To: design team. Subject: kick-off, trolley shuttle for parcel sorting halls

Sorting centres want to stop pushing parcel trolleys by hand. We will build a low, battery-driven mobile robot that drives under a passive trolley, couples to it, takes it through the hall and leaves it. We expect to sell 200 a year.

**The trolley (fixed)**
- Up to 100 kg loaded, on its own castors; up to 100 N keeps it rolling.
- Underneath is a round socket, 110 mm across and 20 mm deep, its mouth 410 mm above the floor. Enter it by at least 10 mm. Up to 10 kg may rest on the coupling.
- Its steel side rails are 600 mm apart inside, 280 to 340 mm above the floor. Leave 25 mm free a side when driving in. Once coupled, allow no more than 10 mm of play a side, and take 500 N from either rail.

**Driving**
- 2 m/s lengthwise, both ways, reached within 5 s with a full trolley; 1 m/s sideways.
- Turn on the spot, without a trolley, inside a 1.2 m circle.
- Stop from full speed with a full trolley within 1.5 m.
- Dry, dusty concrete, 5 to 35 °C, with steps up to 5 mm. Floor codes 60 to 80 mm square show the way.

**Energy**
- Two shifts a day. The site's robot arm changes batteries from above, gripping a flat bar 40 mm wide and lifting up to 10 kg. One battery must last an hour.

**Safety and handling**
- Fenced hall with interlocked gates. Category 1 stop to IEC 60204-1; radio stop to PL d.
- With a dead battery, one person must be able to free the shuttle from its trolley and push it away.
- Under 50 kg, for a two-person lift.

This is mid-priced equipment: cost matters, but uptime matters as much. We are a general machine builder with printing, machining, sheet metal and welding, and outside suppliers for castings, forgings, mouldings, rubber, springs, gears, electronics and coatings.

# The design

**1. What the trolley asks for**

- Pull: 100 N of rolling drag, plus 150 kg × 0.4 m/s² to reach 2 m/s in 5 s, makes 160 N.
- Braking: 1.5 m from 2 m/s needs 1.33 m/s². I set a ramp of 1.8 m/s². The trolley then pushes the coupling with 100 × 1.8 = 180 N, so I design for 200 N.
- One wheel: shuttle and resting load weigh about 540 N. Near tipping, two wheels carry it, 270 N each, and at 0.6 grip the floor can push each with 160 N.

**2. Four wheels that all steer and drive**

Two driven wheels with castors carry half the weight of a 50 kg shuttle: 245 N × 0.6 grip = 147 N, short of 160 N, and they can't go sideways. Mecanum wheels can, but stand on small rollers on a dusty, stepped floor. Four steered drives put the whole weight to work.

They stand at ±320 mm along and ±140 mm across. Each wheel's middle lies on its steering axis, so rolling forces don't turn the fork.

**3. A drive inside a 110 mm wheel**

Every millimetre of wheel diameter raises the floor pan, so the wheel stays at 110 mm. At 350 rpm it runs at 2 m/s. A 0.42 N m frameless motor and a 9:1 planetary reducer give 0.42 × 9 × 0.9 = 3.4 N m. Four wheels pull 4 × 3.4 / 0.055 = 247 N.

The hub runs on two 55 x 72 x 9 bearings, one round the motor and one round the reducer. The cap that drives the hub floats at least 0.5 mm each way on shoulder screws, so the reducer carries torque only. A 0.4 N m brake on the motor shaft gives 3.6 N m at the wheel.

**4. Steering beside the axis, leads through it**

A gearmotor on the axis would block the way for the wheel's leads. It stands 117.2 mm aside and turns a hollow shaft by a 16:48 belt: 2.2 × 3 × 0.9 = 5.9 N m. Turning a 35 mm tyre on the spot takes about 0.6 × 270 N × 12 mm = 1.9 N m.

The shaft's bearings are 50 mm apart. A 160 N push at the floor, 129.5 mm below the lower one, loads the upper with 160 × 129.5 / 50 = 414 N, which is light for a 6804. A pin in a groove stops the fork at ±140°. A slip ring keeps the leads from twisting; they drop through the 14 mm bore and a closed duct.

**5. A head that springs up and is cammed down**

The trolley rolls on its own castors, so the head only has to enter the socket. A motor pushing up through a 14 mm crank could press 5 / 0.014 = 357 N or more against a missed trolley. So a spring lifts and the cam only holds it down.

- The spring gives about 2.2 N/mm: 81 × 2.2 = 178 N down, 56 × 2.2 = 123 N up. It holds 98 N of trolley and 14 N of head.
- The cam needs about 150 N × 14 mm = 2.1 N m of its motor's 5.
- The head rises 25 mm onto a rubber buffer, and the cam runs 28 mm, so the roller ends clear.
- On the way down a light spring draws the head after the yoke, so anything caught under it isn't crushed by the motor.
- The 25 mm post runs in two bushes, 77 mm from middle to middle. With 200 N at the socket's edge, 90 mm above the middle of the upper bush, it sees 18 N m, or 12 MPa.

**6. Side latches that lock without current**

Fixed guides 590 mm apart would leave only 5 mm a side when driving in. So two levers swing the guide blocks in by 16°. A rail's 500 N acts 112 mm above the hinge, and the actuator's arm is 57 mm: 500 × 112 / 57 = 980 N, against 1,500 N of self-locking.

The lever is 4 mm S235. At its upper clevis screw, 500 N × 54 mm on 181 mm³ gives 149 MPa, against a yield of 235. With the rail on the block's top edge these rise to 1,175 N and 210 MPa; the twist from a push at the block's end is still to be worked out. An inductive sensor in each lever confirms the steel rail.

**7. An open pan under a formed shell**

The frame is a 5 mm folded aluminium pan with 4 mm side walls, tabbed and welded. A cast frame would need a large pattern for 200 a year. The wheel modules bolt under the pan; a bolted deck carries the head lift and the latches' actuators. There is no suspension: the open pan twists and the tyres give.

The shell is 3 mm ABS, vacuum-formed with 3° of draft. An injection mould 892 mm long doesn't pay at this volume. Buttons stand on frame brackets, so the shell carries no lead.

**8. Pack, supply and stop chain**

- The pack is 48 V, 12 Ah, 576 Wh. A steady 100 N at 2 m/s takes 200 / 0.7 = 286 W, plus about 100 W for electronics. With 85% used, that lasts 1.3 h.
- All motors at their rating draw 27 A of the pack's 60 A.
- Acetal guides lead the pack in, the socket floats 1 mm, and a key screw stops a pack turned round. A small buffer battery keeps the computer alive during a change.
- On a stop, the drives brake down the ramp. 2.1 s later a safe timer cuts the motors' torque, the current that holds the brakes open, and the contactor.
- Holding the release button opens the brakes, lowers the head and draws in the latches from the buffer battery.
- The power leads that run from end to end lie on one side of the middle, the data leads for most of their way on the other.

**How it is made**

- Laser-cut sheet, all but the deck folded: pan, walls, deck, brackets, levers and battery case. Changes cost no tooling.
- Milled 6061: carriers, steering cases and lids, for bearing seats and threads.
- Turned: spindles, hubs, shafts, post, yoke and cam.
- Moulded: tyres, directly onto the hubs, and the battery top. The buffer is cut from sheet.
- Bought: motors, reducers, brakes, encoders, slip rings, bearings, belts, actuators, sensors, drives and cells.

**Order of assembly**

1. Weld and coat the frame. Fit the battery's socket and guides, the latch hinges and the side sensors.
2. Build and belt four wheel modules on the bench; bolt each up with four M5 from above.
3. Fit camera, lights, converter and buffer battery.
4. Build head lift and actuators on the deck, and screw it down.
5. Put the lift spring in through the belly and close its cap. Pin the levers.
6. Mount drives, boards and buttons; lay the harness.
7. Insert the pack, set its ball plungers from outside, lower the shell, drive eight M5 from below, fit the head.

For service, the head and those eight screws come off, and the shell lifts away.

**Check against the brief**

- Full speed in 5 s: met, 247 N against 160 N.
- 2 m/s: met; the motor's 3,800 rpm would allow 2.4. Sideways 1 m/s: met, and held there on purpose; with a trolley it takes 10 s and 5 m to reach.
- Stop within 1.5 m: the motor ramp gives 2² / (2 × 1.8) = 1.1 m. It asks up to 145 kg × 1.8 = 261 N of the floor, against 441 × 0.6 = 265 N of grip, so it is to be tested on dusty concrete; with the radio's delay, a grip under 0.51 misses the 1.5 m, and the buyer must then be asked for a lower speed. A lost radio signal takes up to 0.1 s to act; that adds 0.2 m and makes 1.11 + 0.2 = 1.31 m. A receiver that took 0.2 s would make it 1.51 m and just miss; the price of the quicker one is more stops by radio gaps. On brakes alone it isn't shown: without drag, 131 N from the leading wheels and at most 77 N from the trailing ones take at least 1.39 m, which leaves at most 0.05 s for the brakes to close; that time has to be worked in, and the stop tested.
- Socket: met. The head passes 9 mm under the mouth and its tip enters by 16 mm. The 103 mm shoulder that takes the pull ends 4 mm below the tip and enters by 12 mm, 10.5 mm of it at full width; 6 mm lower, it would enter by only 6 mm.
- 10 kg on the coupling: 112 N against a nominal 123 N. A spring a tenth weak would miss, so its drawing must demand at least 112 N at 84 mm.
- Rails: clearance and play met, with 34 mm free a side with latches in and 5 mm of play at the blocks with them out. The latches hold 500 N at mid-length, but a steady push starts to tip the shuttle at about 60 / 0.308 = 195 N: missed for a steady push. Neither a wider track nor hooks over the rails can cure it: even at the 50 kg limit the shuttle skids from 490 × 0.6 = 294 N. Question to the buyer: is the 500 N only a knock, and what steady push must the shuttle stand? Whether a knock tips it is to be tested.
- 1.2 m circle: met, about 1.0 m.
- Under 50 kg: met by estimate, 45 kg; to be weighed.
- One hour a pack: met by calculation. The arm's 40 mm bar: met. Lifting the pack out takes about 70 N, to be tested against the arm's 98 N.
- 5 mm steps, dust, temperature, code reading and wear over two shifts a day: to be tested. The motor houses clear the floor by 22 mm.
- Category 1 stop: met in the circuit. PL d: the receiver is rated so; the whole chain is to be validated.
- Freeing a dead shuttle: to be tested. The buffer's 36 Wh also run the computer, so a cut-off must keep enough for the release.
- Cost: not costed.

**Trade-offs and open points**

- Sideways stability is thin. Braked at 1 m/s², a trolley would tip the shuttle by about 54 N m, and its weight rights it by about 60. Hence the 1 m/s limit and a 0.5 m/s² ramp, with about 27 N m and 1.0 m; a wider body would take the latches' room. That ramp lasts 2 s, so the safe timer is set to 2.1 s. The price: a drive that ignored its ramp at 2 m/s would run on for 4.2 m before the brakes close, where 1.2 s would make it 2.4 m. Both overrun the brief's 1.5 m, so the ramp needs safe monitoring.
- Pulling away sideways is held to 0.1 m/s²: 100 N of drag and 10 N to speed the trolley up, 0.41 m above the floor, already tip the shuttle by 45 N m.
- A sideways stop on brakes alone still tips it by about 54 N m, too close to 60: missed. Two of the four must close later when it runs sideways; which and when has to be worked out and tested.
- A stop on brakes alone puts at least 65.5 N × 1.39 m = 91 J into each leading brake, rated for 85 J: missed. It needs a brake of higher rating. The trailing wheels skid.
- Without springs, a wheel may go light on a poor floor. How far the frame twists over a 5 mm step must be worked out; if too little, the wheels need springs.
- The obstacle sensors aren't safety-rated, so the shuttle stays inside the fence.

**Sideways it still tips too easily**

The later closing of two brakes, a higher rating for all four, the ramp's monitoring and the buffer's cut-off aren't in the model below yet, and hold up its release; the latches also wait for the buyer's answer.

design.py (build123d, millimetres) builds the pieces and their assembly, and ends with product, the parts list, where each made piece names the folder of its shop programs. Its other words: bodies: what moves as one, the first standing still; joins: how the copies of a body hold; joints: a tree, each at 0 in the pose drawn; stops: copies that meet at the end of a range; loops: pins that close a linkage; couples: gears, screws, belts and cables; followers: pushed along until they touch; rolls: how it runs on the floor; springs: their two ends; cables: drawn only; order: each copy with the way it comes from, and how far; show: about six seconds of the product at work; along: threaded on before the wire is fixed; yearly: how many are made in a year; spec: the ratings, loads, sizes and flows of such a product; drives: what moves each axis; tools: tool points with their payload. Part 1 of 5:

FILE: design.py
"""Warehouse sorting shuttle: four steered wheel drives, a lifting coupling head, two side latches and a swap battery."""

import functools
import math

from build123d import *


UP = (Align.CENTER, Align.CENTER, Align.MIN)
DOWN = (Align.CENTER, Align.CENTER, Align.MAX)
SIDES = (-1, 1)
PITCH = {3: 0.5, 4: 0.7, 5: 0.8, 6: 1, 8: 1.25, 12: 1.75}  # ISO metric coarse
CLEAR = {3: 3.4, 4: 4.5, 5: 5.5, 6: 6.6, 8: 9}  # ISO 273 medium
SINK = {3: 6.8, 4: 9, 5: 11.3, 8: 18}  # countersinks for ISO 10642 heads
CLINCH_HOLE = {3: 4.2, 4: 5.4, 5: 6.4}  # for self-clinching nuts
TIGHT = 0.02  # an N7 seat under its bearing's size


def sin(a):
    return math.sin(math.radians(a))


def cos(a):
    return math.cos(math.radians(a))


def tan(a):
    return math.tan(math.radians(a))


def ring(d, count, start=0):
    return [(d / 2 * cos(start + 360 * k / count), d / 2 * sin(start + 360 * k / count)) for k in range(count)]


def grid(xs, ys):
    return [(x, y) for x in xs for y in ys]


def both(v, about=0):
    return (about - v, about + v)


# Frame
LENGTH = 920
PAN_W, PAN_T, PAN_R = 384, 5, 7
PAN_Z, BELLY_Z = 152, 124  # undersides
PAN_TOP, BELLY_TOP = PAN_Z + PAN_T, BELLY_Z + PAN_T
BELLY_X, SLOPE_X = 123, 165
GUARD_TOP, GUARD_DIP, GUARD_DIP_Y = 274, 258, 68
EYE_Y, EYE_Z = 130, 219
GUARD_EYE, GUARD_WINDOW = (84, 78), (110, 38)
WALL_Y, WALL_T, WALL_R = 157, 4, 5  # inner face
WALL_X, WALL_TOP, WALL_LOW = 268, 277, 222
WALL_FLANGE_X, WALL_FLANGE_Y = (-190, 140), 126
WALL_TABS, TAB_L = ((-245, PAN_TOP), (-45, BELLY_TOP), (45, BELLY_TOP), (245, PAN_TOP)), 24
ARCH_T = 4
ARCH = [(124, BELLY_Z), (168, PAN_Z), (160, 165), (95, 256)]
ARCH_OPENING = [(118, 132), (81, 188)]
DECK_X, DECK_T = (-250, 146), 5
DECK_TOP, DECK_TAIL = WALL_TOP + DECK_T, (-183, 58)  # a driver passes the tail to the wheel modules' screws
DECK_SCREWS = grid((-170, -40, 80), both(137))
DECK_WINDOWS = [(-105, 98, 90, 36), (-105, -98, 90, 36), (20, 85, 100, 56), (20, -85, 100, 56), (108, 0, 44, 120)]  # x, y, length, width

# Shell
SHELL_L, SHELL_W, SHELL_T = 892, 380, 3
SHELL_DRAFT = 3  # to strip off a raised forming tool
SHELL_Z, SKIRT_Z = PAN_TOP + 1, 110  # rim at the ends; foot of the forming tool
SKIRT_X = 200  # the flanks are routed this far; beyond, the skirt is sawn off level
CROWN_R, END_R, EDGE_R = 1700, 42, 8
RIDGE = [(-480, 327), (-300, 339), (-133, 345), (0, 349), (50, 350), (85, 349.5), (110, 345.5), (135, 342.5), (180, 341), (300, 338), (480, 328)]
SCALLOP_X, SCALLOP_Z, SCALLOP_SLOPE = 90, 290, 38
STOP_X, STOP_Y, STOP_Z = -291, -36, 324
STOP_HOLE = 22.3  # IEC 60947-5-1, 22 mm device
RESET_AT, RELEASE_AT, RELEASE_D, RELEASE_HOLE = (-314, 24), (-270, 0), 12, 12.3
STOP_PASS, RESET_PASS, RELEASE_PASS, MAIN_PASS = 42, 31, 15, 19  # the shell carries no lead, and lifts off over the four buttons
MAIN_AT, MAIN_D, MAIN_HOLE, MAIN_FLAT = (-392, 140), 19, 19.2, 26  # the main switch, sunk on a flat of the shell
MAIN_Z, MAIN_WEB_X, MAIN_BRACKET_W, MAIN_SCREWS = 318, -368, 30, grid((-355,), both(8, MAIN_AT[1]))  # its bracket stands on the pan
PANEL_Z, PANEL_T, PANEL_X, PANEL_Y = 315, 4, -258, (-57, -17)  # the bracket under the buttons
PANEL_SCREWS = grid((-243,), (-47, -27))
HEAD_OPENING_X, HEAD_OPENING_W = -84, 108
SIDE_WINDOW, SIDE_EYE_Z = (110, 40), 160
LATCH_CUT = [(-269, 140), (-167, 140), (-167, 272), (-138, 272), (-138, 316), (-336, 316), (-336, 276), (-281, 258)]
LATCH_NOTCH = (-190, 56, 160)  # x, length, and a y 15 outside its inner edge
RELIEFS, RELIEF_H = [(-284, SHELL_Z, 44), (-100, BELLY_TOP + 1, 36), (100, BELLY_TOP + 1, 36), (215, SHELL_Z, 100)], 4  # in the rim: x, z, length
END_EYE_D, END_WINDOW, END_WINDOW_R = 62, (98, 30), 8
BLOCK = (30, 15, 20)  # bonded inside the shell
BLOCK_PLACES = [(-405, PAN_TOP), (-100, BELLY_TOP), (100, BELLY_TOP), (405, PAN_TOP)]
INSERT_HOLE, BLOCK_HOLE_DEEP = 6, 11

# Wheel drive: z runs along the axle from the wheel's middle, y points up
STEER_X, STEER_Y = 320, 140
WHEEL_D, WHEEL_W, TREAD_T = 110, 35, 8
HUB_D, HUB_SIDE_D, HUB_LIP = WHEEL_D - 2 * TREAD_T, 84, 2
TYRE_HOLES, TYRE_HOLE = ring(89, 12), 3.2  # the tyre is moulded through these holes of the rim
WHEEL_BEARING = (55, 72, 9)  # 6811
WHEEL_BEARING_Z = (-17, 4)
CAP_BOSS_Z, CAP_Z, CAP_RIM_Z, CAP_SEAT_Z = 31, 24, 21, 20
CAP_RIM_SCREWS, CAP_DRIVE_SCREWS = ring(77, 6, 30), ring(27, 4, 45)
SHOULDER_D, CAP_SHOULDER, CAP_DRIVE_HOLE, CAP_FLOAT = 5, 5, 5.1, 0.5  # the cap slides on its drive screws, so the reducer takes no thrust
CARRIER_R, CARRIER_Z, CARRIER_TOP = 33, (-57, -19), 57
HOOD_Z, HOOD_Y, HOOD_R = -76, (12, 31, 45), 6  # the hood over the plugs: foot and head of its slope, and its top
BRACE, BRACE_T = (-35, 45, 36, 8, 34), 5  # z, y, length, width, angle
CARRIER_WALL_Z = (-37, -31)
CARRIER_ROOM = (24.2, 30, 42)  # brake room radius, plug room width and top
CARRIER_SCREWS = grid((-49, -33), both(25))  # seen from above
SPIGOT_D, SPIGOT_SCREWS, SPIGOT_THREAD, SPIGOT_HEAD_Z, SPIGOT_HEAD_HOLE = 62, ring(56, 4, 45), 9, -53.5, 6  # the spindle's seat in the carrier
SPIGOT_DOWEL_AT, SPIGOT_DOWEL, SPIGOT_DOWEL_DEEP = [(28, 0)], (3, 10), 6  # it turns the stator's leads to their slot
DUCT_W, DUCT_H, DUCT_GROOVE = 16, 5.5, 3  # the leads' closed way from shaft to carrier, 16 x 8.5 in flange and fork plate: a plug passes beside the other two leads
DUCT_X, LEAD_POCKET_X, LEAD_POCKET_DEEP = (-33.5, -21), (-52, -22), 19
LEADS = [(3.4, 0, 4.2), (0, -3.7, 2.6), (0, 4, 3.6)]  # motor, brake, encoder: place in the shaft's bore, and diameter
JUNCTION_W, JUNCTION_Y, JUNCTION_Z, JUNCTION_SCREWS = 26, (26, 41.5), -62, grid(both(6), (38.5,))  # on the cover, under the hood
JUNCTION_SOCKETS, JUNCTION_SOCKET_Y = (0, -8.2, 8.2), 32.5  # for the three leads
LEAD_SLOT = (0, -25, 17, 11, 90)  # for the motor's leads: x, y, length, width, angle
M3_THREAD, CARRIER_THREAD = 8, 13
COVER_T, COVER_SCREWS = 2, {CARRIER_Z[0]: [(0, -29)], HOOD_Z: grid(both(26), (39.5,))}  # the screws of each face
MOTOR_D, MOTOR_STACK, MOTOR_Z, ROTOR_BORE = 50, 14, -24, 26
ROTOR_BEARING = (8, 16, 5)  # 688
ROTOR_BEARING_Z = (-35.4, -5)  # the rear one floats on a wave washer
ROTOR_END_Z, ROTOR_FLATS = (-51.5, 11), ((-38, 3.4), (1, 2.4))  # where each flat starts, and its height
SUN_BORE, MAGNET, MAGNET_HOLE, SHAFT_PASS = 6, (4, 2), 4.1, 13
REDUCER_D, REDUCER_Z, REDUCER_RATIO, REDUCER_SCREWS = 46, 1, 9, ring(26, 3, 90)  # its screws pass the stator's bore
BRAKE_D, BRAKE_L, BRAKE_SCREWS = 48, 14, ring(42, 3, 30)
ENCODER_SCREWS, ENCODER_HOLE = grid(both(8), (0,)), 3.2  # ISO 273 fine, to centre it on the magnet

# Steering: x runs from the steering axis to the gearmotor
CASE_ANGLE, CASE_R, CASE_WALL = 30, (52, 36), 10
CASE_Z, LID_T, LID_END, CASE_FLOOR = 119, 5, 72, 3
LID_Z = PAN_Z - LID_T
BOSS_TOP, WELL_X, WELL_W = 135.5, 44, 48  # the floor under the pulley, and the well beyond it
FORK_Z, FORK_T, FORK_NOSE = WHEEL_D / 2 + CARRIER_TOP, 5, 25
FLANGE_D, FLANGE_T, FLANGE_SCREWS = 70, 7, grid(both(17), both(14))
STEER_RANGE, STOP_R, STOP_PLAY, STOP_GROOVE_TOP = 140, 30, 0.5, 131.5  # a pin of the flange runs in a groove of the case
FLANGE_PINS, FLANGE_PIN_D, FLANGE_PIN_L, FLANGE_PIN_Z = ring(2 * STOP_R, 3)[1:], 6, (10, 18), 112.5  # a dowel and the stop pin; they change places on a left module
FLANGE_PIN_HOLE = FLANGE_PIN_D - 0.02  # reamed tight on the m6 pins, which stand over the tyre with nothing under them
LOWER_BEARING, LOWER_BEARING_Z = (25, 42, 9), 125  # 6905
UPPER_BEARING, UPPER_BEARING_Z = (20, 32, 7), 176  # 6804
TOWER_R, TOWER_ARM, TOWER_TOP, TOWER_ROOM = 25, (51, 18), 185, (41, 170)  # on the lid, for that bearing and the encoder's reader
SHAFT_BORE, SHAFT_TOP, PULLEY_BORE, PULLEY_HUB = 14, 212, LOWER_BEARING[0], (38, 160)
SHAFT_FLAT, SHAFT_FLAT_Z = 9, 185.5  # on the key's side; it clocks the encoder's ring and turns the slip ring
KEY, KEY_Z = (8, 7, 20, 4), 148  # DIN 6885 A: width, height, length, depth in the shaft
PINION_KEY, PINION_BORE, PINION_Z = (3, 3, 12, 1.8), 10, (135.8, 150)
BELT_PITCH, BELT_TEETH, BELT_W, BELT_Z, PULLEY_TEETH, PINION_TEETH = 5, 80, 9, 137.3, 48, 16  # HTD 5M
PULLEY_R, PINION_R = (n * BELT_PITCH / (2 * math.pi) for n in (PULLEY_TEETH, PINION_TEETH))
BELT_C, BELT_TAKE_UP = 117.2, 2  # centre distance for the 400 mm belt, and how far the gearmotor slides each way
CASE_SCREWS = [(cos(a) * (CASE_R[0] - CASE_WALL / 2), sin(a) * (CASE_R[0] - CASE_WALL / 2)) for a in (75, 180, 285)] + [(BELT_C + CASE_R[1] - CASE_WALL / 2, 0)]
CASE_DOWELS, DOWEL_D, DOWEL_L, DOWEL_DEEP, CASE_THREAD_Z = grid((62,), both(39)), 5, 20, 11, 135
GEARMOTOR_D, GEARMOTOR_PILOT, GEARMOTOR_SCREWS, GEARMOTOR_THREAD = 45, 30, grid((BELT_C,), both(31)), 10
STEERING_CLIP, STEERING_CLIP_Z = (19, 1.2, 1.3), UPPER_BEARING_Z + UPPER_BEARING[2]  # DIN 471 20 x 1.2: groove diameter, thickness, groove width
RING_SHIM, RING_SHIM_Z = (28, UPPER_BEARING[0], 2), STEERING_CLIP_Z + STEERING_CLIP[1]  # DIN 988, on the circlip: the shoulder for the encoder's ring
RING_Z, RING_SCREW_Z = RING_SHIM_Z + RING_SHIM[2], 14
READER_X, READER_W, READER_H, READER_SCREWS, READER_THREAD = 38.5, 35, 10, grid((43,), both(14)), 9
SLIP_D, SLIP_L, SLIP_FLANGE, SLIP_FLANGE_T, SLIP_SCREWS = 30, 45, 45, 4, ring(37, 3, 60)  # the capsule slip ring
SLIP_Z, SLIP_CUP, SLIP_CUP_DEEP, SLIP_LEG_X, SLIP_FOOT_HOLE = SHAFT_TOP + 3, 26, 7, 28, 3.6  # wide holes let it centre itself on the shaft
STEERED = 97.5  # from straight ahead, where the motors lie inboard
CORNERS = {"A1": (-1, -1), "A2": (-1, 1), "B1": (1, -1), "B2": (1, 1)}
FORKS = [Pos(i * STEER_X, j * STEER_Y, 0) * Rot(0, 0, STEERED + 90 * j) for i, j in CORNERS.values()]
AXLES = [fork * Plane((0, 0, WHEEL_D / 2), x_dir=(0, 1, 0), z_dir=(1, 0, 0)).location for fork in FORKS]
CASES = [Plane((i * STEER_X, j * STEER_Y, 0), x_dir=(-i * cos(CASE_ANGLE), -j * sin(CASE_ANGLE), 0), z_dir=(0, 0, 1)).location for i, j in CORNERS.values()]

# Coupling head
HEAD_X, HEAD_Z, HEAD_TOP, HEAD_SOCKET = 29, 345, 401, 14
HEAD_D, BRIM_Z = 107, (378, 383)
POST_D, POST_PLAY, POST_Z = 25, 0.04, 208
LIFT, CAM_THROW = 25, 28  # the head ends its stroke on a buffer, and the roller runs clear
BUFFER_T, BUFFER_BORE, BUFFER_FLAT = 6, POST_D + 1, 11  # on the follower, open toward the roller
POST_BUSH, WIPER_T = (POST_D, 28, 16.5, 35, 1.5), 5.5
GUIDE_D, GUIDE_Z, GUIDE_FLANGE, GUIDE_FLANGE_T = 50, (POST_Z + BUFFER_T + LIFT + POST_BUSH[4], 338), 80, 6  # the buffer meets the lower bush's flange
GUIDE_NECK, GUIDE_PILOT_Z = 38, 275  # under the deck
GUIDE_SCREWS, HEAD_COVER_SCREWS = ring(66, 4, 45), ring(43, 3)
CAM_D, CAM_W, CAM_X, CAM_BORE, CAM_KEY = 40, 16, -13.5, 12, (4, 4, 12, 2.5)
ROLLER_D, ROLLER_W, ROLLER_STUD, ROLLER_SHANK = 16, 11, 6, 8  # KR 16 track roller
ROLLER_SEAT = ROLLER_SHANK + 1  # reamed H7, deeper than the plain shank, so that the M6 beyond draws the collar tight
FOLLOWER_T, FOLLOWER_HOLE, TONGUE_Y, TONGUE_W = 5, 8.2, 32, 12
TONGUE_SPARE = 4  # at each end of its slot, so that the tongue is never the stop
FOLLOWER_Z = POST_Z - FOLLOWER_T
YOKE_SCREW_D, YOKE_SCREW_L, YOKE_WASHER = 10, 70, (20, 10.5, 2)  # ISO 7379 shoulder screw and ISO 7089 washer; the yoke slides on it
YOKE_D, YOKE_NECK, YOKE_NECK_H, YOKE_T = 50, 20, 12, 6  # the roller bears on top of its flange
YOKE_SLEEVE, YOKE_GIVE, SPRING_SPIGOT, SPRING_SPIGOT_H = 14, LIFT + 1, 34, 3
TRACK_Z, YOKE_WASHER_Z = FOLLOWER_Z - YOKE_NECK_H, FOLLOWER_Z - YOKE_SCREW_L
SPRING_CAP_D, SPRING_CAP_T, SPRING_CAP_PILOT, SPRING_CAP_ROOM, SPRING_CAP_SCREWS = 70, 4, 44, 22, ring(58, 3)  # under the belly
LIFT_SPRING_Z, RETURN_SPRING_Z = (BELLY_Z + 2, TRACK_Z - YOKE_T), (YOKE_WASHER_Z + YOKE_WASHER[2], TRACK_Z - YOKE_T - SPRING_SPIGOT_H)  # their seats
LIFT_SPRING = (3.2, 41, 9, 140, LIFT_SPRING_Z[1] - LIFT_SPRING_Z[0])  # wire, outside, coils, free and fitted length: 178 N with the head down, 123 N with it up
RETURN_SPRING = (1.4, 18.2, 7, 64, RETURN_SPRING_Z[1] - RETURN_SPRING_Z[0])  # it draws the head down after the yoke with 20 N, and with 50 N if something is in the way
ROLLER_Z = TRACK_Z + ROLLER_D / 2
CAM_Z = ROLLER_Z + CAM_THROW / 2  # at both ends of its throw the roller stands at dead centre, where the motor's brake holds it
BRACKET_X, BRACKET_T, BRACKET_W, BRACKET_Z = -21, 4, 92, 184
BRACKET_SCREWS, LIFT_MOTOR_L, LIFT_MOTOR_SCREWS = grid((-38,), both(30)), 140, ring(32, 4, 45)
SWITCH_PLACES = [(-TONGUE_Y, POST_Z - FOLLOWER_T / 2 + z) for z in (0, LIFT)]
SWITCH_HOLE, SWITCH_OUT, SWITCH_GAP = 8.3, 5, 1  # set by its two nuts to this gap from the follower's edge
DISPLAY_X, DISPLAY = -58, (44, 100, 10)
DISPLAY_SCREWS = grid((DISPLAY_X,), both(40))
LEG_X, LEG_Y, LEG_W = -45, 70, 22  # the head cover stands on these under the display
LEG_SCREWS = grid((LEG_X,), both(LEG_Y + 11))
MAST_X, MAST_Y, MAST_W, MAST_T, MAST_TOP, MAST_SENSOR_Z = 123, 121, 34, 4, 378, 354
MAST_SENSOR_SCREWS = grid((0,), both(8, MAST_SENSOR_Z))
MAST_SENSOR, MAST_EYE_X, MAST_EYE_D = (30, 28, 13), 10.5, 8  # it looks up at the trolley through a hole in the mast's cap
MAST_SCREWS = grid((23,), both(9))
MASTS = [Plane((MAST_X, j * MAST_Y, 0), x_dir=(HEAD_X - MAST_X, -j * MAST_Y, 0), z_dir=(0, 0, 1)).location for j in SIDES]

# Side latch, on the +y side
LATCH_X, HINGE_Y, HINGE_Z, LATCH_SWING = -219, 171, 196, 16
LEVER_T, LEVER_R, LEVER_LEAN, LEVER_OFFSET = 4, 4, 33, 18
LEVER_W, LEVER_FORK_W, LEVER_Y, LEVER_TOP = 94, 50, 242, 328
LEVER_EAR_R = 9  # round about the pin, so that the ears swing clear of the side wall
LEVER_EAR, LEVER_WIDE_FROM = (-LEVER_EAR_R, 24), 32  # along the lever from the hinge
LEVER_SLOTS = [(78, y, 28, 11) for y in both(27)]  # along, across, length, width
PIN_D, PIN_BORE, HINGE_W, HINGE_FOOT, HINGE_BUSH = 8, 8.1, 39, 11, (8, 10, 10, 15, 1)
HINGE_SCREWS, HINGE_BACK_Z, HINGE_THREAD = grid(both(11), (185.5,)), 178, 10
CLEVIS, CLEVIS_PIN_D, CLEVIS_PIN_Z, CLEVIS_SCREWS = (25, 25, 4, 44), 6, 17, grid(both(15), (0,))  # channel
CLEVIS_ALONG, CLEVIS_Y, CLEVIS_BORE = 66, 28, 6.1
PAD_X, PAD_Y, PAD_Z = (-285, -122), (LEVER_Y + LEVER_T / 2, 295), (286, 330)
FENCE_X, FENCE_W, FENCE_H, FENCE_NOTCH, FENCE_NOTCH_X = -142, 18, 5, (12, 2.5), (-255, -157)  # a screw's head lies in each notch
PAD_DIMPLE_AT, PAD_DIMPLE = (-196, 307), (14, 1)
PAD_SCREWS = grid((-255, -185), (307,))
CLIP_ALONG, CLIP_REACH = 88, 5
CUBE_X, CUBE_Z, CUBE = -315, 308, 40
CUBE_SCREWS = [(CUBE_X - 12, CUBE_Z - 12), (CUBE_X + 12, CUBE_Z + 12)]
LEAN = Plane((0, HINGE_Y, HINGE_Z), x_dir=(0, sin(LEVER_LEAN), cos(LEVER_LEAN)), z_dir=(0, -cos(LEVER_LEAN), sin(LEVER_LEAN)))  # x along the lever, z inward
LATCHES = [Pos(LATCH_X, 0, 0) * Rot(0, 0, 90 - 90 * j) for j in SIDES]
LEVER_CLEVIS = LEAN.location * Pos(CLEVIS_ALONG, 0, LEVER_T / 2 - LEVER_OFFSET)
DECK_CLEVIS = Plane((0, CLEVIS_Y, WALL_TOP), x_dir=(0, 1, 0), z_dir=(0, 0, -1)).location
ROD_EYE, BARREL_EYE = ((c * Pos(0, 0, CLEVIS_PIN_Z)).position for c in (LEVER_CLEVIS, DECK_CLEVIS))
ACTUATOR = Plane(BARREL_EYE, x_dir=(1, 0, 0), z_dir=ROD_EYE - BARREL_EYE).location
ACTUATOR_L = (ROD_EYE - BARREL_EYE).length

# Battery
BATTERY_X, BATTERY_TOP, BATTERY_TOP_Z = 209, (102, 296), 340
BATTERY_OPENING = (110, 300)  # in the shell; the head of the pack's key screw passes it as well
GRIP_ROOM, GRIP_W, GRIP_T, GRIP_DEEP = (60, 170), 40, 4, 24  # the changer's gripper hooks under the grip
RIB_W, RIB_Z, GRIP_SCREWS = 24, 335, grid(both(18), (0,))
LID_FOOT, LID_WALL, LID_DRAFT = 300, 2.7, 0.5
BOX, BOX_Z, THIN = (96, 286, 107), 206, 2  # THIN: all light sheet work
BOX_TOP = BOX_Z + BOX[2]
BOX_SCREW_Y, BOX_SCREW_Z = both(100), 306
CONNECTOR_Y, CONNECTOR, PLUG_SCREWS, SOCKET_SCREWS = 122, (36, 18), grid(both(25), (0,)), grid(both(34), (0,))
SOCKET_FLOAT, SOCKET_SHOULDER = 1, 2.5  # the socket hangs on shoulder screws, and finds the plug
PACK_KEY_Y, PACK_KEY_Z, PACK_KEY_SLOT, PACK_KEY_FLOORS = 60, 240, 10, (268, 232)  # a screw's head: turned round, the pack lands on the higher floor
FEET = grid(both(32), both(95))
BAY_W, BAY_Z, BAY_TOP, BAY_EAR_Z = 98, 203, 280, 262  # inside
GUIDE_BLOCK, GUIDE_BLOCK_Z, DETENT_Z = (70, 13.5, 80), 208, 240
DETENT_D, DETENT_L, DETENT_BALL, DETENT_STROKE = 8, 16, 4.5, 1.5
DETENT_SEAT, DETENT_SEAT_DEEP, DETENT_IN = 4, 0.1, 0.3  # a drill's point in each end of the case, and how far it keeps the ball pressed
GUIDE_BLOCK_SCREWS = grid(both(24), (DETENT_Z,))

DRIVE_X, DRIVE, DRIVE_POSTS = 332, (104, 120, 32), grid(both(42), both(68))
TRAY, TRAY_T, TRAY_POST_L, TRAY_HOLES, SPACER_L = (116, 176), 4, 50, grid(both(48), both(78)), 8
TRAY_Z = PAN_TOP + 3 + TRAY_POST_L
BOARD_Z, BOARD_T, POWER_BOARD = TRAY_Z + TRAY_T + SPACER_L, 1.6, (108, 168)
LIGHT_Y, LIGHT_SPACER, LAMPS, LAMP_PITCH = 153, 5, 7, 34  # the outer row of lamps shows under the arch
LIGHT_BOARD, LIGHT_SCREWS, LIGHT_LEAD = (224, 42), grid((-100, 0, 100), (4,)), (65, 13)  # as seen from the floor
CAMERA_X, CAMERA_LENS, CAMERA_SCREWS = -50, 28, ring(48, 4, 45)
BOXES = {  # x, y, z, length, width, height; each has two ears along x
    "Converter": (5, -88, BELLY_TOP, 74, 74, 32),
    "Buffer battery": (5, 88, BELLY_TOP, 100, 56, 40),
    "Safety relay": (-210, 0, DECK_TOP, 45, 100, 23),
    "Motor module": (-115, 0, DECK_TOP, 70, 120, 24),
    "Stop receiver": (-105, -137, DECK_TOP, 80, 34, 23),
}
EAR, EAR_T = 7, 2
PORT, POWER_PORT, PORT_DOWN, PORT_DEEP = (10, 7), (16, 8), 10, 5  # sockets, and how far they lie under a unit's top
PORTS = {  # the sockets' y on both ends, and their x on both sides
    "Converter": (both(20), ()),
    "Buffer battery": ((-18, 0, 18), ()),
    "Safety relay": ((-42, 0, 24, 42), (-13, 0, 13)),
    "Stop receiver": ((0,), ()),
    "Motor module": ((-48, -35, 0, 35, 48), (-26, -13, 0, 13, 26)),
    "Servo drive": ((-45, -25, 0, 25, 45), (-32, -16, 0, 16, 32)),
    "Computer": ((-44, -22, 0, 22), (0,)),
}
COMPUTER = (104, 136, 26)  # without its fins
PLUGS_X, PLUGS_Y, PLUG_H = -25, {"battery": 60, "drive B": 25, "drive A": -12, "converter": -35, "stop": -55}, 11  # on the power board
ENABLE_PLUG, FUSE_PEGS = (-45.5, 58), grid((-5.4,), (PLUGS_Y["drive B"], PLUGS_Y["drive A"]))
END_BRACKET_X, END_BRACKET_W, END_BRACKET_SCREWS = 420, 324, grid((403,), (-110, 0, 110))
RANGE_SCREWS, DEPTH_SCREWS = [(-19, -19), (19, 19)], grid(both(32), (0,))
INSERT_Y, INSERT_L, INSERT_TOP, INSERT_SCREWS = 182, 156, 182, grid(both(68), (170,))
SIDE_EYES, SIDE_EYE_D, SIDE_SENSOR_SCREWS = grid((-45, 0, 45), (0,)), 22, grid(both(22), (0,))
INSERT_SLOTS = [(5, 172, 24, 8), (15, 153, 2.5, 20)]  # over and beside the middle eye: x, z, length, height
TRUNK_Z, SADDLES = 172, grid((-105, 56), both(36))  # the cables that run from end to end
HALF_TURNS = [Rot(0, 0, 180), Location()]


def at(x, y, z, way=(0, 0, 1)):
    """A place whose z axis points along way."""
    return Plane((x, y, z), z_dir=way).location


def seen(place, points):
    """Points of a plan that lies at place, in the plan of the product."""
    return [tuple((place * Pos(*p)).position)[:2] for p in points]


def shifted(points, x=0, y=0):
    return [(u + x, v + y) for u, v in points]


def mirrored(half):
    return half + [(-x, y) for x, y in half[::-1]]


def ear_screws(name):
    x, y, _, length, _, _ = BOXES[name]
    return grid(both(length / 2 + EAR, x), (y,))


def shell_inside(z):
    return SHELL_W / 2 - SHELL_T - (z - SHELL_Z) * tan(SHELL_DRAFT)


def rounded(points, r, grow=0):
    """A polygon with round corners; r is one radius, or one for each corner."""
    with BuildSketch() as sketch:
        Polygon(*points, align=None)
        for point, radius in zip(points, r if isinstance(r, list) else [r] * len(points)):
            if radius:
                fillet(sketch.vertices().sort_by_distance(point)[0], radius)
        if grow:
            offset(amount=grow)
    return sketch.sketch


def bent(points, t, r):
    """The section of a sheet of thickness t, bent to inside radius r along a middle line."""
    ways = [(Vector(b) - Vector(a)).normalized() for a, b in zip(points, points[1:])]
    corners, radii = [], []
    for side in (1, -1):
        for p, a, b in list(zip(points, ways[:1] + ways, ways + ways[-1:]))[::side]:
            shift = Vector(-a.Y - b.Y, a.X + b.X) * (side * t / 2 / (1 + a.dot(b)))
            turn = a.cross(b).Z * side
            corners.append((p[0] + shift.X, p[1] + shift.Y))
            radii.append(0 if abs(turn) < 1e-6 else r if turn > 0 else r + t)
    return rounded(corners[::-1], radii[::-1])


def oblong(x, y, length, width, r):
    return rounded([(x - length / 2, y - width / 2), (x + length / 2, y - width / 2), (x + length / 2, y + width / 2), (x - length / 2, y + width / 2)], r)


def slot(x, y, length, width, angle=0):
    with BuildSketch() as sketch:
        with Locations((x, y)):
            SlotOverall(length, width, rotation=angle)
    return sketch.sketch


def cut(sketches, plane, deep):
    """Cuts sketches from a plane down into the part."""
    for sketch in sketches:
        extrude(plane * sketch, amount=deep, dir=-plane.z_dir, mode=Mode.SUBTRACT)


def holes(points, d, plane, deep, sink=0, point=False):
    """Holes from a plane down into the part, with a 90 degree countersink or a drill's point."""
    with Locations(*[plane.location * Pos(*p) for p in points]):
        Cylinder(d / 2, deep, align=DOWN, mode=Mode.SUBTRACT)
        if sink:
            Cone(d / 2, sink / 2, (sink - d) / 2, align=DOWN, mode=Mode.SUBTRACT)
        if point:
            with Locations((0, 0, -deep)):
                Cone(0, d / 2, d / 2 / tan(70), align=DOWN, mode=Mode.SUBTRACT)


def tapped(points, d, plane, deep):
    """Blind threads, with the core hole three pitches deeper."""
    holes(points, d, plane, deep)
    holes(points, round(d - PITCH[d], 1), plane, deep + 3 * PITCH[d], point=True)


def sunk(points, d, plane, deep):
    """Clearance holes for ISO 10642 heads."""
    holes(points, CLEAR[d], plane, deep, sink=SINK[d])


def turned(profile, chamfers={}):
    """Revolves (diameter, z) corners about z; chamfers gives the size by the corner's number."""
    points = [(d / 2, z) for d, z in profile]
    with BuildSketch(Plane.XZ) as section:
        Polygon(*points, align=None)
        for k, size in chamfers.items():
            chamfer(section.vertices().sort_by_distance(points[k])[0], size)
    revolve(section.sketch, Axis.Z)


def level(z):
    return Plane.XY.offset(z)


def under(z):
    """A face that looks down; its y runs against the piece's."""
    return Plane((0, 0, z), x_dir=(1, 0, 0), z_dir=(0, 0, -1))


def flipped(points):
    return [(x, -y) for x, y in points]


def flank(y):
    """Coordinates x and z at y, looking toward -y."""
    return Plane.XZ.offset(-y)


def keyway(key, bore, plane, deep):
    """A DIN 6885 keyway through a hub, on the +x side of its bore."""
    width, height, _, in_shaft = key
    reach = bore / 2 + height - in_shaft + 0.3
    cut([oblong(reach / 2, 0, reach, width, 0)], plane, deep)


# ---------------------------------------------------------------- frame

PAN_THREADS = {
    3: [p for turn in HALF_TURNS for p in seen(turn, shifted(flipped(LIGHT_SCREWS), y=LIGHT_Y))],
    4: [p for turn in HALF_TURNS for p in seen(turn, shifted(DRIVE_POSTS, DRIVE_X) + END_BRACKET_SCREWS + INSERT_SCREWS)] + ear_screws("Converter") + ear_screws("Buffer battery") + SADDLES
    + shifted(SPRING_CAP_SCREWS, HEAD_X) + MAIN_SCREWS,
    5: [p for latch in LATCHES for p in seen(latch, HINGE_SCREWS)],
}
SHELL_SCREWS = [(x, j * (shell_inside(z) - BLOCK[1] / 2), z) for j in SIDES for x, z in BLOCK_PLACES]
CAMERA_HOLES = shifted(CAMERA_SCREWS, CAMERA_X)
LIGHT_HOLES, LIGHT_HOLE = [p for turn in HALF_TURNS for p in seen(turn, shifted(flipped([LIGHT_LEAD]), y=LIGHT_Y))], 14  # passes the plug
PAN_DOWELS = [p for case in CASES for p in seen(case, CASE_DOWELS)]


@functools.cache
def make_pan():
    end, floor, belly = (LENGTH - PAN_T) / 2, PAN_Z + PAN_T / 2, BELLY_Z + PAN_T / 2
    top, deep = level(PAN_TOP), PAN_TOP - BELLY_Z
    with BuildPart() as pan:
        line = mirrored([(-end, GUARD_TOP), (-end, floor), (-SLOPE_X, floor), (-BELLY_X, belly)])
        extrude(Plane.XZ * bent(line, PAN_T, PAN_R), PAN_W / 2, both=True)
        fillet(pan.edges().filter_by(Axis.X).group_by(Axis.Z)[-1], 24)
        dip = rounded(mirrored([(GUARD_DIP_Y, GUARD_DIP), (GUARD_DIP_Y + 48, 2 * GUARD_TOP - GUARD_DIP)]), [20, 0, 0, 20])
        eyes = [oblong(y, EYE_Z, *GUARD_EYE, 34) for y in both(EYE_Y)]
        cut([dip, oblong(0, EYE_Z, *GUARD_WINDOW, 8), *eyes], Plane.YZ.offset(LENGTH / 2), LENGTH)
        for case in CASES:
            plan = Plane(case).offset(PAN_TOP)
            holes(CASE_SCREWS, CLEAR[5], plan, PAN_T)
            cut([tower_outline(1.5), oblong(BELT_C, 0, GEARMOTOR_D + 2 * BELT_TAKE_UP, 78, 12)], plan, PAN_T)
        holes(PAN_DOWELS, DOWEL_D + 0.2, top, PAN_T)
        cut([oblong(x, y, TAB_L + 0.4, WALL_T + 0.4, 0) for x, _ in WALL_TABS for y in both(WALL_Y + WALL_T / 2)], top, deep)
        holes([p[:2] for p in SHELL_SCREWS], CLEAR[5], top, deep)
        holes([(CAMERA_X, 0)], CAMERA_LENS + 0.3, top, deep)
        holes([(HEAD_X, 0)], SPRING_CAP_PILOT + 0.3, top, deep)
        holes(CAMERA_HOLES, CLEAR[3], top, deep)
        holes(LIGHT_HOLES, LIGHT_HOLE, top, deep)
        for d, points in PAN_THREADS.items():
            holes(points, d, top, deep)
    return pan.part


@functools.cache
def make_side_wall_far():
    middle, flange_z = WALL_Y + WALL_T / 2, WALL_TOP - WALL_T / 2
    shoulder = WALL_TOP - WALL_T - WALL_R - 4
    foot = [(BELLY_X - 8, BELLY_TOP), (SLOPE_X - 3, PAN_TOP + 4), (SLOPE_X + 8, PAN_TOP), (WALL_X, PAN_TOP)]
    back = [(WALL_X, BAY_EAR_Z), (WALL_FLANGE_X[1], BAY_EAR_Z), (WALL_FLANGE_X[0], BAY_EAR_Z), (WALL_FLANGE_X[0], WALL_LOW), (-WALL_X, WALL_LOW)]
    face = flank(WALL_Y)
    with BuildPart() as wall:
        extrude(face * rounded(foot + back + [(-x, z) for x, z in foot[::-1]], [0] * 7 + [8, 8] + [0] * 4), WALL_T, dir=(0, 1, 0))
        extrude(face * oblong((WALL_FLANGE_X[1] + 8 + WALL_X) / 2, BAY_EAR_Z, WALL_X - WALL_FLANGE_X[1] - 8, 2 * (shoulder + 8 - BAY_EAR_Z), 0), WALL_T, dir=(0, 1, 0))
        extrude(Plane.YZ.offset(WALL_FLANGE_X[0]) * bent([(middle, BAY_EAR_Z), (middle, flange_z), (WALL_FLANGE_Y, flange_z)], WALL_T, WALL_R), WALL_FLANGE_X[1] - WALL_FLANGE_X[0], dir=(1, 0, 0))
        for x, z in WALL_TABS:
            extrude(face * oblong(x, z, TAB_L, 2 * (PAN_T - 1), 0), WALL_T, dir=(0, 1, 0))
        outside = Plane((0, WALL_Y + WALL_T, 0), x_dir=(1, 0, 0), z_dir=(0, 1, 0))
        cut([oblong(x, -WALL_TOP, 4, 2 * (WALL_TOP - BAY_EAR_Z), 0) for x in both(BAY_W / 2 + 2, BATTERY_X)], outside, WALL_T)
        cut([oblong(0, -SIDE_EYE_Z - 2, 124, 44, 6), *[oblong(x, -228, 90, 44, 14) for x in (-115, 0)], oblong(105, -228, 60, 44, 14)], outside, WALL_T)
        holes(flipped(shifted(GUIDE_BLOCK_SCREWS, BATTERY_X) + [(LATCH_X, HINGE_BACK_Z)]), CLEAR[5], outside, WALL_T)
        holes([(BATTERY_X, -DETENT_Z)], DETENT_D + 2, outside, WALL_T)
        holes([p for p in DECK_SCREWS if p[1] > 0], CLINCH_HOLE[5], level(WALL_TOP), WALL_T)
    return wall.part


@functools.cache
def make_side_wall_near():
    with BuildPart() as wall:
        add(mirror(make_side_wall_far(), Plane.XZ, mode=Mode.PRIVATE))
    return wall.part


def make_arch():
    with BuildPart() as arch:
        extrude(rounded(mirrored(ARCH), [4, 3, 4, 10, 10, 4, 3, 4]), ARCH_T, dir=(0, 0, 1))
        cut([rounded(mirrored(ARCH_OPENING), [2, 8, 8, 2])], level(ARCH_T), ARCH_T)
    return arch.part


def make_battery_bay():
    x, z = (BAY_W + THIN) / 2, BAY_Z - THIN / 2
    with BuildPart() as bay:
        line = mirrored([(-x - 12 * sin(25), BAY_TOP + 12 * cos(25)), (-x, BAY_TOP), (-x, z)])  # flared to lead the pack in
        extrude(Plane.XZ * bent(line, THIN, THIN), WALL_Y, both=True)
        with Locations(*[(u, v, BAY_EAR_Z) for u, v in grid(both(x), both(WALL_Y + WALL_T / 2))]):
            Box(THIN, WALL_T, 10, align=UP)  # ears that hang in the side walls
        for i, low in zip(SIDES, PACK_KEY_FLOORS):
            cut([oblong(PACK_KEY_Y, BATTERY_TOP_Z, PACK_KEY_SLOT, 2 * (BATTERY_TOP_Z - low), 1)], Plane((i * BAY_W, 0, 0), x_dir=(0, i, 0), z_dir=(i, 0, 0)), BAY_W)
        floor = level(BAY_Z)
        cut([oblong(0, CONNECTOR_Y, *(v + 2 * SOCKET_FLOAT + 1 for v in CONNECTOR), 2)], floor, THIN)
        holes(shifted(SOCKET_SCREWS, y=CONNECTOR_Y), SHOULDER_D + 2 * SOCKET_FLOAT, floor, THIN)
        holes(shifted([seen(case, CASE_SCREWS)[-1] for case in CASES[2:]], -BATTERY_X), 14, floor, THIN)  # driver access
    return bay.part


DECK_THREADS = {
    4: [p for mast in MASTS for p in seen(mast, MAST_SCREWS)] + [p for latch in LATCHES for p in seen(latch * DECK_CLEVIS, CLEVIS_SCREWS)] + LEG_SCREWS
    + ear_screws("Safety relay") + ear_screws("Motor module") + ear_screws("Stop receiver"),
    5: shifted(GUIDE_SCREWS, HEAD_X),
}


def make_deck():
    top = level(DECK_TOP)
    half = [(DECK_X[1], WALL_Y), (DECK_TAIL[0], WALL_Y), DECK_TAIL, (DECK_X[0], DECK_TAIL[1])]
    with BuildPart() as deck:
        extrude(top * rounded(half + flipped(half[::-1]), 8), DECK_T, dir=(0, 0, -1))
        cut([oblong(*window, 12) for window in DECK_WINDOWS], top, DECK_T)
        holes([(HEAD_X, 0)], GUIDE_D + 0.3, top, DECK_T)
        holes(DECK_SCREWS, CLEAR[5], top, DECK_T)
        holes(BRACKET_SCREWS + PANEL_SCREWS, CLEAR[4], top, DECK_T)
        for d, points in DECK_THREADS.items():
            holes(points, d, top, DECK_T)
    return deck.part


# ---------------------------------------------------------------- shell


def creases(part, edges):
    """Those of the edges at which two faces meet at an angle."""
    normals = lambda edge: [face.normal_at(edge @ 0.5) for face in part.faces() if any(edge.is_same(e) for e in face.edges())]
    return [edge for edge in edges if len(n := normals(edge)) == 2 and n[0].get_angle(n[1]) > 5]


@functools.cache
def shell_form(t):
    """The solid body that lies t under the shell's outer skin."""
    with BuildPart() as form:
        for z in (SKIRT_Z, max(z for _, z in RIDGE) + 3):
            with BuildSketch(level(z)):
                inset = 2 * ((z - SHELL_Z) * tan(SHELL_DRAFT) + t)
                Rectangle(SHELL_L - inset, SHELL_W - inset)
        loft(ruled=True)
        with BuildLine(Plane.XZ) as ridge:
            Spline(*RIDGE)
        with BuildSketch(Plane(ridge.line @ 0, x_dir=(0, 1, 0), z_dir=ridge.line % 0)):  # the top is crowned along the ridge
            with Locations((0, 5)):
                Rectangle(SHELL_W + 20, 50)
            with Locations((0, -CROWN_R)):
                Circle(CROWN_R - t, mode=Mode.SUBTRACT)
        sweep(path=ridge.line, mode=Mode.SUBTRACT)
        fillet([e for e in form.edges() if e.center().Z > SCALLOP_Z and abs(e.center().Y) < 1], END_R - t)
        slope = Plane((0, -SHELL_W / 2, SCALLOP_Z), x_dir=(1, 0, 0), z_dir=(0, -cos(SCALLOP_SLOPE), -sin(SCALLOP_SLOPE)))
        scallop = extrude(slope * rounded(mirrored([(SCALLOP_X, 0), (SCALLOP_X + 75, 70)]), 12, t), 160, both=True, mode=Mode.PRIVATE)
        add([scallop, scallop.rotate(Axis.Z, 180)], mode=Mode.SUBTRACT)
        fillet(creases(form.part, [e for e in form.edges() if e.center().Z > SKIRT_Z + 1]), EDGE_R - t)
        along = rounded([(STOP_X - 46, STOP_Z), (STOP_X + 35, STOP_Z), (STOP_X + 135, STOP_Z + 40), (STOP_X - 66, STOP_Z + 40)], 10, t)
        across = rounded(mirrored([(53, STOP_Z - 10), (83, STOP_Z + 45)]), 1, t)
        well = extrude(Plane.XZ * along, 90, both=True, mode=Mode.PRIVATE) & extrude(Plane.YZ * across, LENGTH, both=True, mode=Mode.PRIVATE)
        add(well.fillet(6 + t, creases(well, well.edges())), mode=Mode.SUBTRACT)  # recess for the stop button
        fillet(creases(form.part, [e for e in form.edges(Select.LAST) if e.center().Z > STOP_Z + 5]), 6 - t)
        with Locations((*MAIN_AT, STOP_Z - t)):
            flat = MAIN_FLAT / 2 + t * tan(45 / 2)
            Cone(flat, flat + 12, 12, align=UP, mode=Mode.SUBTRACT)
    return form.part


def shell_top_openings():
    head = rounded(mirrored([(HEAD_OPENING_W / 2, HEAD_OPENING_X), (HEAD_OPENING_W / 2, HEAD_X + HEAD_OPENING_W / 2)]), [6, 50, 50, 6]).rotate(Axis.Z, -90)
    masts = [mast * oblong(7, 0, 25, MAST_W + 8, 6) for mast in MASTS]
    notches = [oblong(LATCH_NOTCH[0], y, LATCH_NOTCH[1], SHELL_W - 2 * LATCH_NOTCH[2], 6) for y in both((SHELL_W / 2 + LATCH_NOTCH[2]) / 2)]
    return [head, oblong(BATTERY_X, 0, *BATTERY_OPENING, 8), *masts, *notches]


def shell_flank_openings():
    rims = [rounded([(i * (BELLY_X - 6), BELLY_TOP - 1), (i * (SLOPE_X - 5), SHELL_Z), (i * SKIRT_X, SHELL_Z), (i * SKIRT_X, BELLY_Z - 9), (i * (BELLY_X - 6), BELLY_Z - 9)], [0, 10, 0, 0, 0]) for i in SIDES]
    return [slot(0, SIDE_EYE_Z, *SIDE_WINDOW), rounded(LATCH_CUT, 6), *rims, *[oblong(x, z - RELIEF_H, length, 4 * RELIEF_H, 5) for x, z, length in RELIEFS]]


def shell_end_openings():
    with BuildSketch() as eyes:
        with Locations(grid(both(EYE_Y), (EYE_Z,))):
            Circle(END_EYE_D / 2)
    return [*eyes.faces(), oblong(0, EYE_Z, *END_WINDOW, END_WINDOW_R)]


@functools.cache
def make_shell():
    with BuildPart() as shell:
        add(shell_form(0))
        split(bisect_by=level(BELLY_TOP + 1))
        add(shell_form(SHELL_T), mode=Mode.SUBTRACT)
        cut(shell_flank_openings(), flank(-SHELL_W), 2 * SHELL_W)
        cut([oblong(x, 0, LENGTH - 2 * SKIRT_X, 2 * SHELL_W, 0) for x in both(LENGTH / 2 - 1)], level(SHELL_Z), SHELL_Z - SKIRT_Z)
        cut(shell_top_openings(), level(HEAD_TOP), HEAD_TOP - SCALLOP_Z - 15)
        holes([(STOP_X, STOP_Y)], STOP_PASS, level(STOP_Z + SHELL_T), 3 * SHELL_T)
        for point, d in ((RESET_AT, RESET_PASS), (RELEASE_AT, RELEASE_PASS), (MAIN_AT, MAIN_PASS)):
            holes([point], d, level(STOP_Z + SHELL_T), 3 * SHELL_T)
        cut(shell_end_openings(), Plane.YZ.offset(LENGTH / 2), LENGTH)
    return shell.part


BLOCK_SECTION = [(-BLOCK[1] / 2, 0), (BLOCK[1] / 2, 0), (BLOCK[1] / 2 - BLOCK[2] * tan(SHELL_DRAFT), BLOCK[2]), (-BLOCK[1] / 2, BLOCK[2])]


def make_shell_block():
    with BuildPart() as block:
        extrude(Plane.YZ * rounded(BLOCK_SECTION, 0), BLOCK[0] / 2, both=True)
        holes([(0, 0)], INSERT_HOLE, under(0), BLOCK_HOLE_DEEP, point=True)  # for an M5 heat-set insert
    return block.part


# ---------------------------------------------------------------- wheel drive


def carrier_outline():
    """A round motor house under square shoulders."""
    with BuildSketch() as outline:
        Circle(CARRIER_R)
        Rectangle(2 * CARRIER_R, CARRIER_TOP, align=(Align.CENTER, Align.MIN))
    return outline.sketch


CARRIER_TOP_FACE = Plane((0, CARRIER_TOP, 0), x_dir=(0, 0, 1), z_dir=(0, 1, 0))
CARRIER_SIDE = Plane((0, 0, 0), x_dir=(0, 0, 1), z_dir=(-1, 0, 0))


def carrier_profile():
    """The carrier from the side, in z and y."""
    (back, front), (foot, head, top) = CARRIER_Z, HOOD_Y
    corners = [(front, -CARRIER_R), (front, CARRIER_TOP), (back, CARRIER_TOP), (back, top), (HOOD_Z, top), (HOOD_Z, head), (back, foot), (back, -CARRIER_R)]
    return rounded(corners, [0, 0, 0, HOOD_R + COVER_T, 0, HOOD_R, HOOD_R + COVER_T, 0])


def lead_slot(x0, x1):
    return slot((x0 + x1) / 2, 0, x1 - x0, DUCT_W)

@functools.cache
def make_carrier():
    back, front = CARRIER_Z
    with BuildPart() as carrier:
        extrude(level(HOOD_Z) * carrier_outline(), front - HOOD_Z, dir=(0, 0, 1))
        extrude(CARRIER_SIDE * carrier_profile(), WHEEL_D, both=True, mode=Mode.INTERSECT)
        extrude(CARRIER_SIDE * slot(*BRACE), CARRIER_R + BRACE_T, both=True)
        holes([(0, 0)], SPIGOT_D, level(front), front - CARRIER_WALL_Z[1], sink=SPIGOT_D + 1)  # H7
        floor = level(CARRIER_WALL_Z[1])
        holes([(0, 0)], ROTOR_BEARING[1], floor, ROTOR_BEARING[2], sink=ROTOR_BEARING[1] + 1)  # H7
        holes(SPIGOT_SCREWS, CLEAR[3], floor, CARRIER_WALL_Z[1] - SPIGOT_HEAD_Z)
        holes(SPIGOT_SCREWS, SPIGOT_HEAD_HOLE, under(HOOD_Z), SPIGOT_HEAD_Z - HOOD_Z)
        holes(SPIGOT_DOWEL_AT, SPIGOT_DOWEL[0], floor, SPIGOT_DOWEL_DEEP)
        holes(SPIGOT_DOWEL_AT, SPIGOT_DOWEL[0] - 0.2, floor, SPIGOT_DOWEL_DEEP + 2, point=True)
        holes([(0, 0)], SHAFT_PASS, level(front), front - back)
        radius, width, height = CARRIER_ROOM
        holes([(0, 0)], 2 * radius, under(HOOD_Z), CARRIER_WALL_Z[0] - HOOD_Z)
        cut([oblong(0, -height / 2, width, height, 7.5)], under(HOOD_Z), CARRIER_WALL_Z[0] - HOOD_Z)
        cut([slot(*LEAD_SLOT)], under(CARRIER_WALL_Z[0]), CARRIER_WALL_Z[1] - CARRIER_WALL_Z[0])
        holes(BRAKE_SCREWS, 3, floor, CARRIER_WALL_Z[1] - CARRIER_WALL_Z[0])
        for z, points in COVER_SCREWS.items():
            tapped(flipped(points), 3, under(z), M3_THREAD)
        tapped(CARRIER_SCREWS, 5, CARRIER_TOP_FACE, CARRIER_THREAD)
        cut([lead_slot(*LEAD_POCKET_X)], CARRIER_TOP_FACE, LEAD_POCKET_DEEP)
    return carrier.part


def make_carrier_cover():
    (foot, head, top), low, high, drop = HOOD_Y, CARRIER_Z[0] - COVER_T / 2, HOOD_Z - COVER_T / 2, COVER_T / 2 * tan(45 / 2)
    with BuildPart() as cover:
        extrude(CARRIER_SIDE * bent([(low, -CARRIER_R), (low, foot - drop), (high, head - drop), (high, top)], COVER_T, HOOD_R), WHEEL_D, both=True)
        extrude(carrier_outline(), WHEEL_D, both=True, mode=Mode.INTERSECT)
        holes(ENCODER_SCREWS + COVER_SCREWS[CARRIER_Z[0]], ENCODER_HOLE, level(CARRIER_Z[0]), COVER_T)
        holes(COVER_SCREWS[HOOD_Z] + JUNCTION_SCREWS, CLEAR[3], level(HOOD_Z), COVER_T)
    return cover.part


WHEEL_CLIP = (52, 2, 2.15)  # DIN 471 55 x 2: groove diameter, thickness, groove width
WHEEL_CLIP_Z = WHEEL_BEARING_Z[1] + WHEEL_BEARING[2]


def make_spindle():
    d, back, collar, end = WHEEL_BEARING[0], CARRIER_WALL_Z[1], CARRIER_Z[1], CAP_SEAT_Z - 0.7
    seat, wall = MOTOR_Z + MOTOR_STACK, ROTOR_BEARING_Z[1]
    outside = [(SPIGOT_D - 0.03, back), (SPIGOT_D - 0.03, collar), (d + 5, collar), (d + 5, WHEEL_BEARING_Z[0]), (d, WHEEL_BEARING_Z[0]), (d, end)]
    inside = [(REDUCER_D + 0.04, end), (REDUCER_D + 0.04, REDUCER_Z), (SHAFT_PASS, REDUCER_Z), (SHAFT_PASS, wall + ROTOR_BEARING[2]), (ROTOR_BEARING[1], wall + ROTOR_BEARING[2]), (ROTOR_BEARING[1], wall)]
    motor = [(MOTOR_D - 1.6, wall), (MOTOR_D - 1.6, seat), (MOTOR_D + 0.05, seat), (MOTOR_D + 0.05, back)]
    with BuildPart() as spindle:
        turned(outside + inside + motor, {0: 0.5, 5: 0.5, 6: 0.5, 11: 0.3, 15: 0.5})
        with BuildSketch(level(WHEEL_CLIP_Z)):
            Circle(d)
            Circle(WHEEL_CLIP[0] / 2, mode=Mode.SUBTRACT)
        extrude(amount=WHEEL_CLIP[2], mode=Mode.SUBTRACT)
        sunk(flipped(REDUCER_SCREWS), 3, under(wall), REDUCER_Z - wall)
        tapped(SPIGOT_SCREWS, 3, under(back), SPIGOT_THREAD)
        holes(SPIGOT_DOWEL_AT, SPIGOT_DOWEL[0] + 0.1, under(back), SPIGOT_DOWEL_DEEP, point=True)
    return spindle.part


def make_rotor_shaft():
    """Austenitic, so that it neither shorts the encoder's magnet nor leads the brake's field to it."""
    (back, front), journal = ROTOR_END_Z, ROTOR_BEARING[0]
    rear, fore, rotor = ROTOR_BEARING_Z[0] + ROTOR_BEARING[2], ROTOR_BEARING_Z[1], MOTOR_Z - 2
    steps = [(journal, back, rear), (10.4, rear, rotor - 2), (ROTOR_BORE + 3, rotor - 2, rotor), (ROTOR_BORE - 0.03, rotor, rotor + MOTOR_STACK + 4),
             (10.4, rotor + MOTOR_STACK + 4, fore), (journal, fore, fore + ROTOR_BEARING[2]), (SUN_BORE - 0.02, fore + ROTOR_BEARING[2], front)]
    with BuildPart() as shaft:
        turned([(0, back), *[(d, z) for d, a, b in steps for z in (a, b)], (0, front)], {1: 0.4, 8: 0.5, 12: 0.3, 14: 0.4})
        holes([(0, 0)], MAGNET_HOLE, under(back), MAGNET[1])
        for (z, height), end in zip(ROTOR_FLATS, ROTOR_END_Z):
            with Locations((0, height, (z + end) / 2)):
                Box(journal, journal, abs(end - z), align=(Align.CENTER, Align.MIN, Align.CENTER), mode=Mode.SUBTRACT)
    return shaft.part


def make_wheel_hub():
    side, rim, bore = WHEEL_W / 2, WHEEL_W / 2 - HUB_LIP, WHEEL_BEARING[1] - TIGHT
    inner, outer = SPACER_Z
    outside = [(HUB_SIDE_D, -side), (HUB_SIDE_D, -rim), (HUB_D, -rim), (HUB_D, rim), (HUB_SIDE_D, rim), (HUB_SIDE_D, side)]
    with BuildPart() as hub:
        turned(outside + [(bore, side), (bore, outer), (bore - 4, outer), (bore - 4, inner), (bore, inner), (bore, -side)], {6: 0.4, 11: 0.4})
        tapped(CAP_RIM_SCREWS, 3, level(side), M3_THREAD)
        holes(TYRE_HOLES, TYRE_HOLE, level(rim), 2 * rim)
    return hub.part


SPACER_Z = (WHEEL_BEARING_Z[0] + WHEEL_BEARING[2], WHEEL_BEARING_Z[1])


def make_bearing_spacer():
    bore = WHEEL_BEARING[0]
    with BuildPart() as spacer:
        turned([(bore + 0.2, SPACER_Z[0]), (bore + 5, SPACER_Z[0]), (bore + 5, SPACER_Z[1]), (bore + 0.2, SPACER_Z[1])], {0: 0.5, 3: 0.5})
    return spacer.part
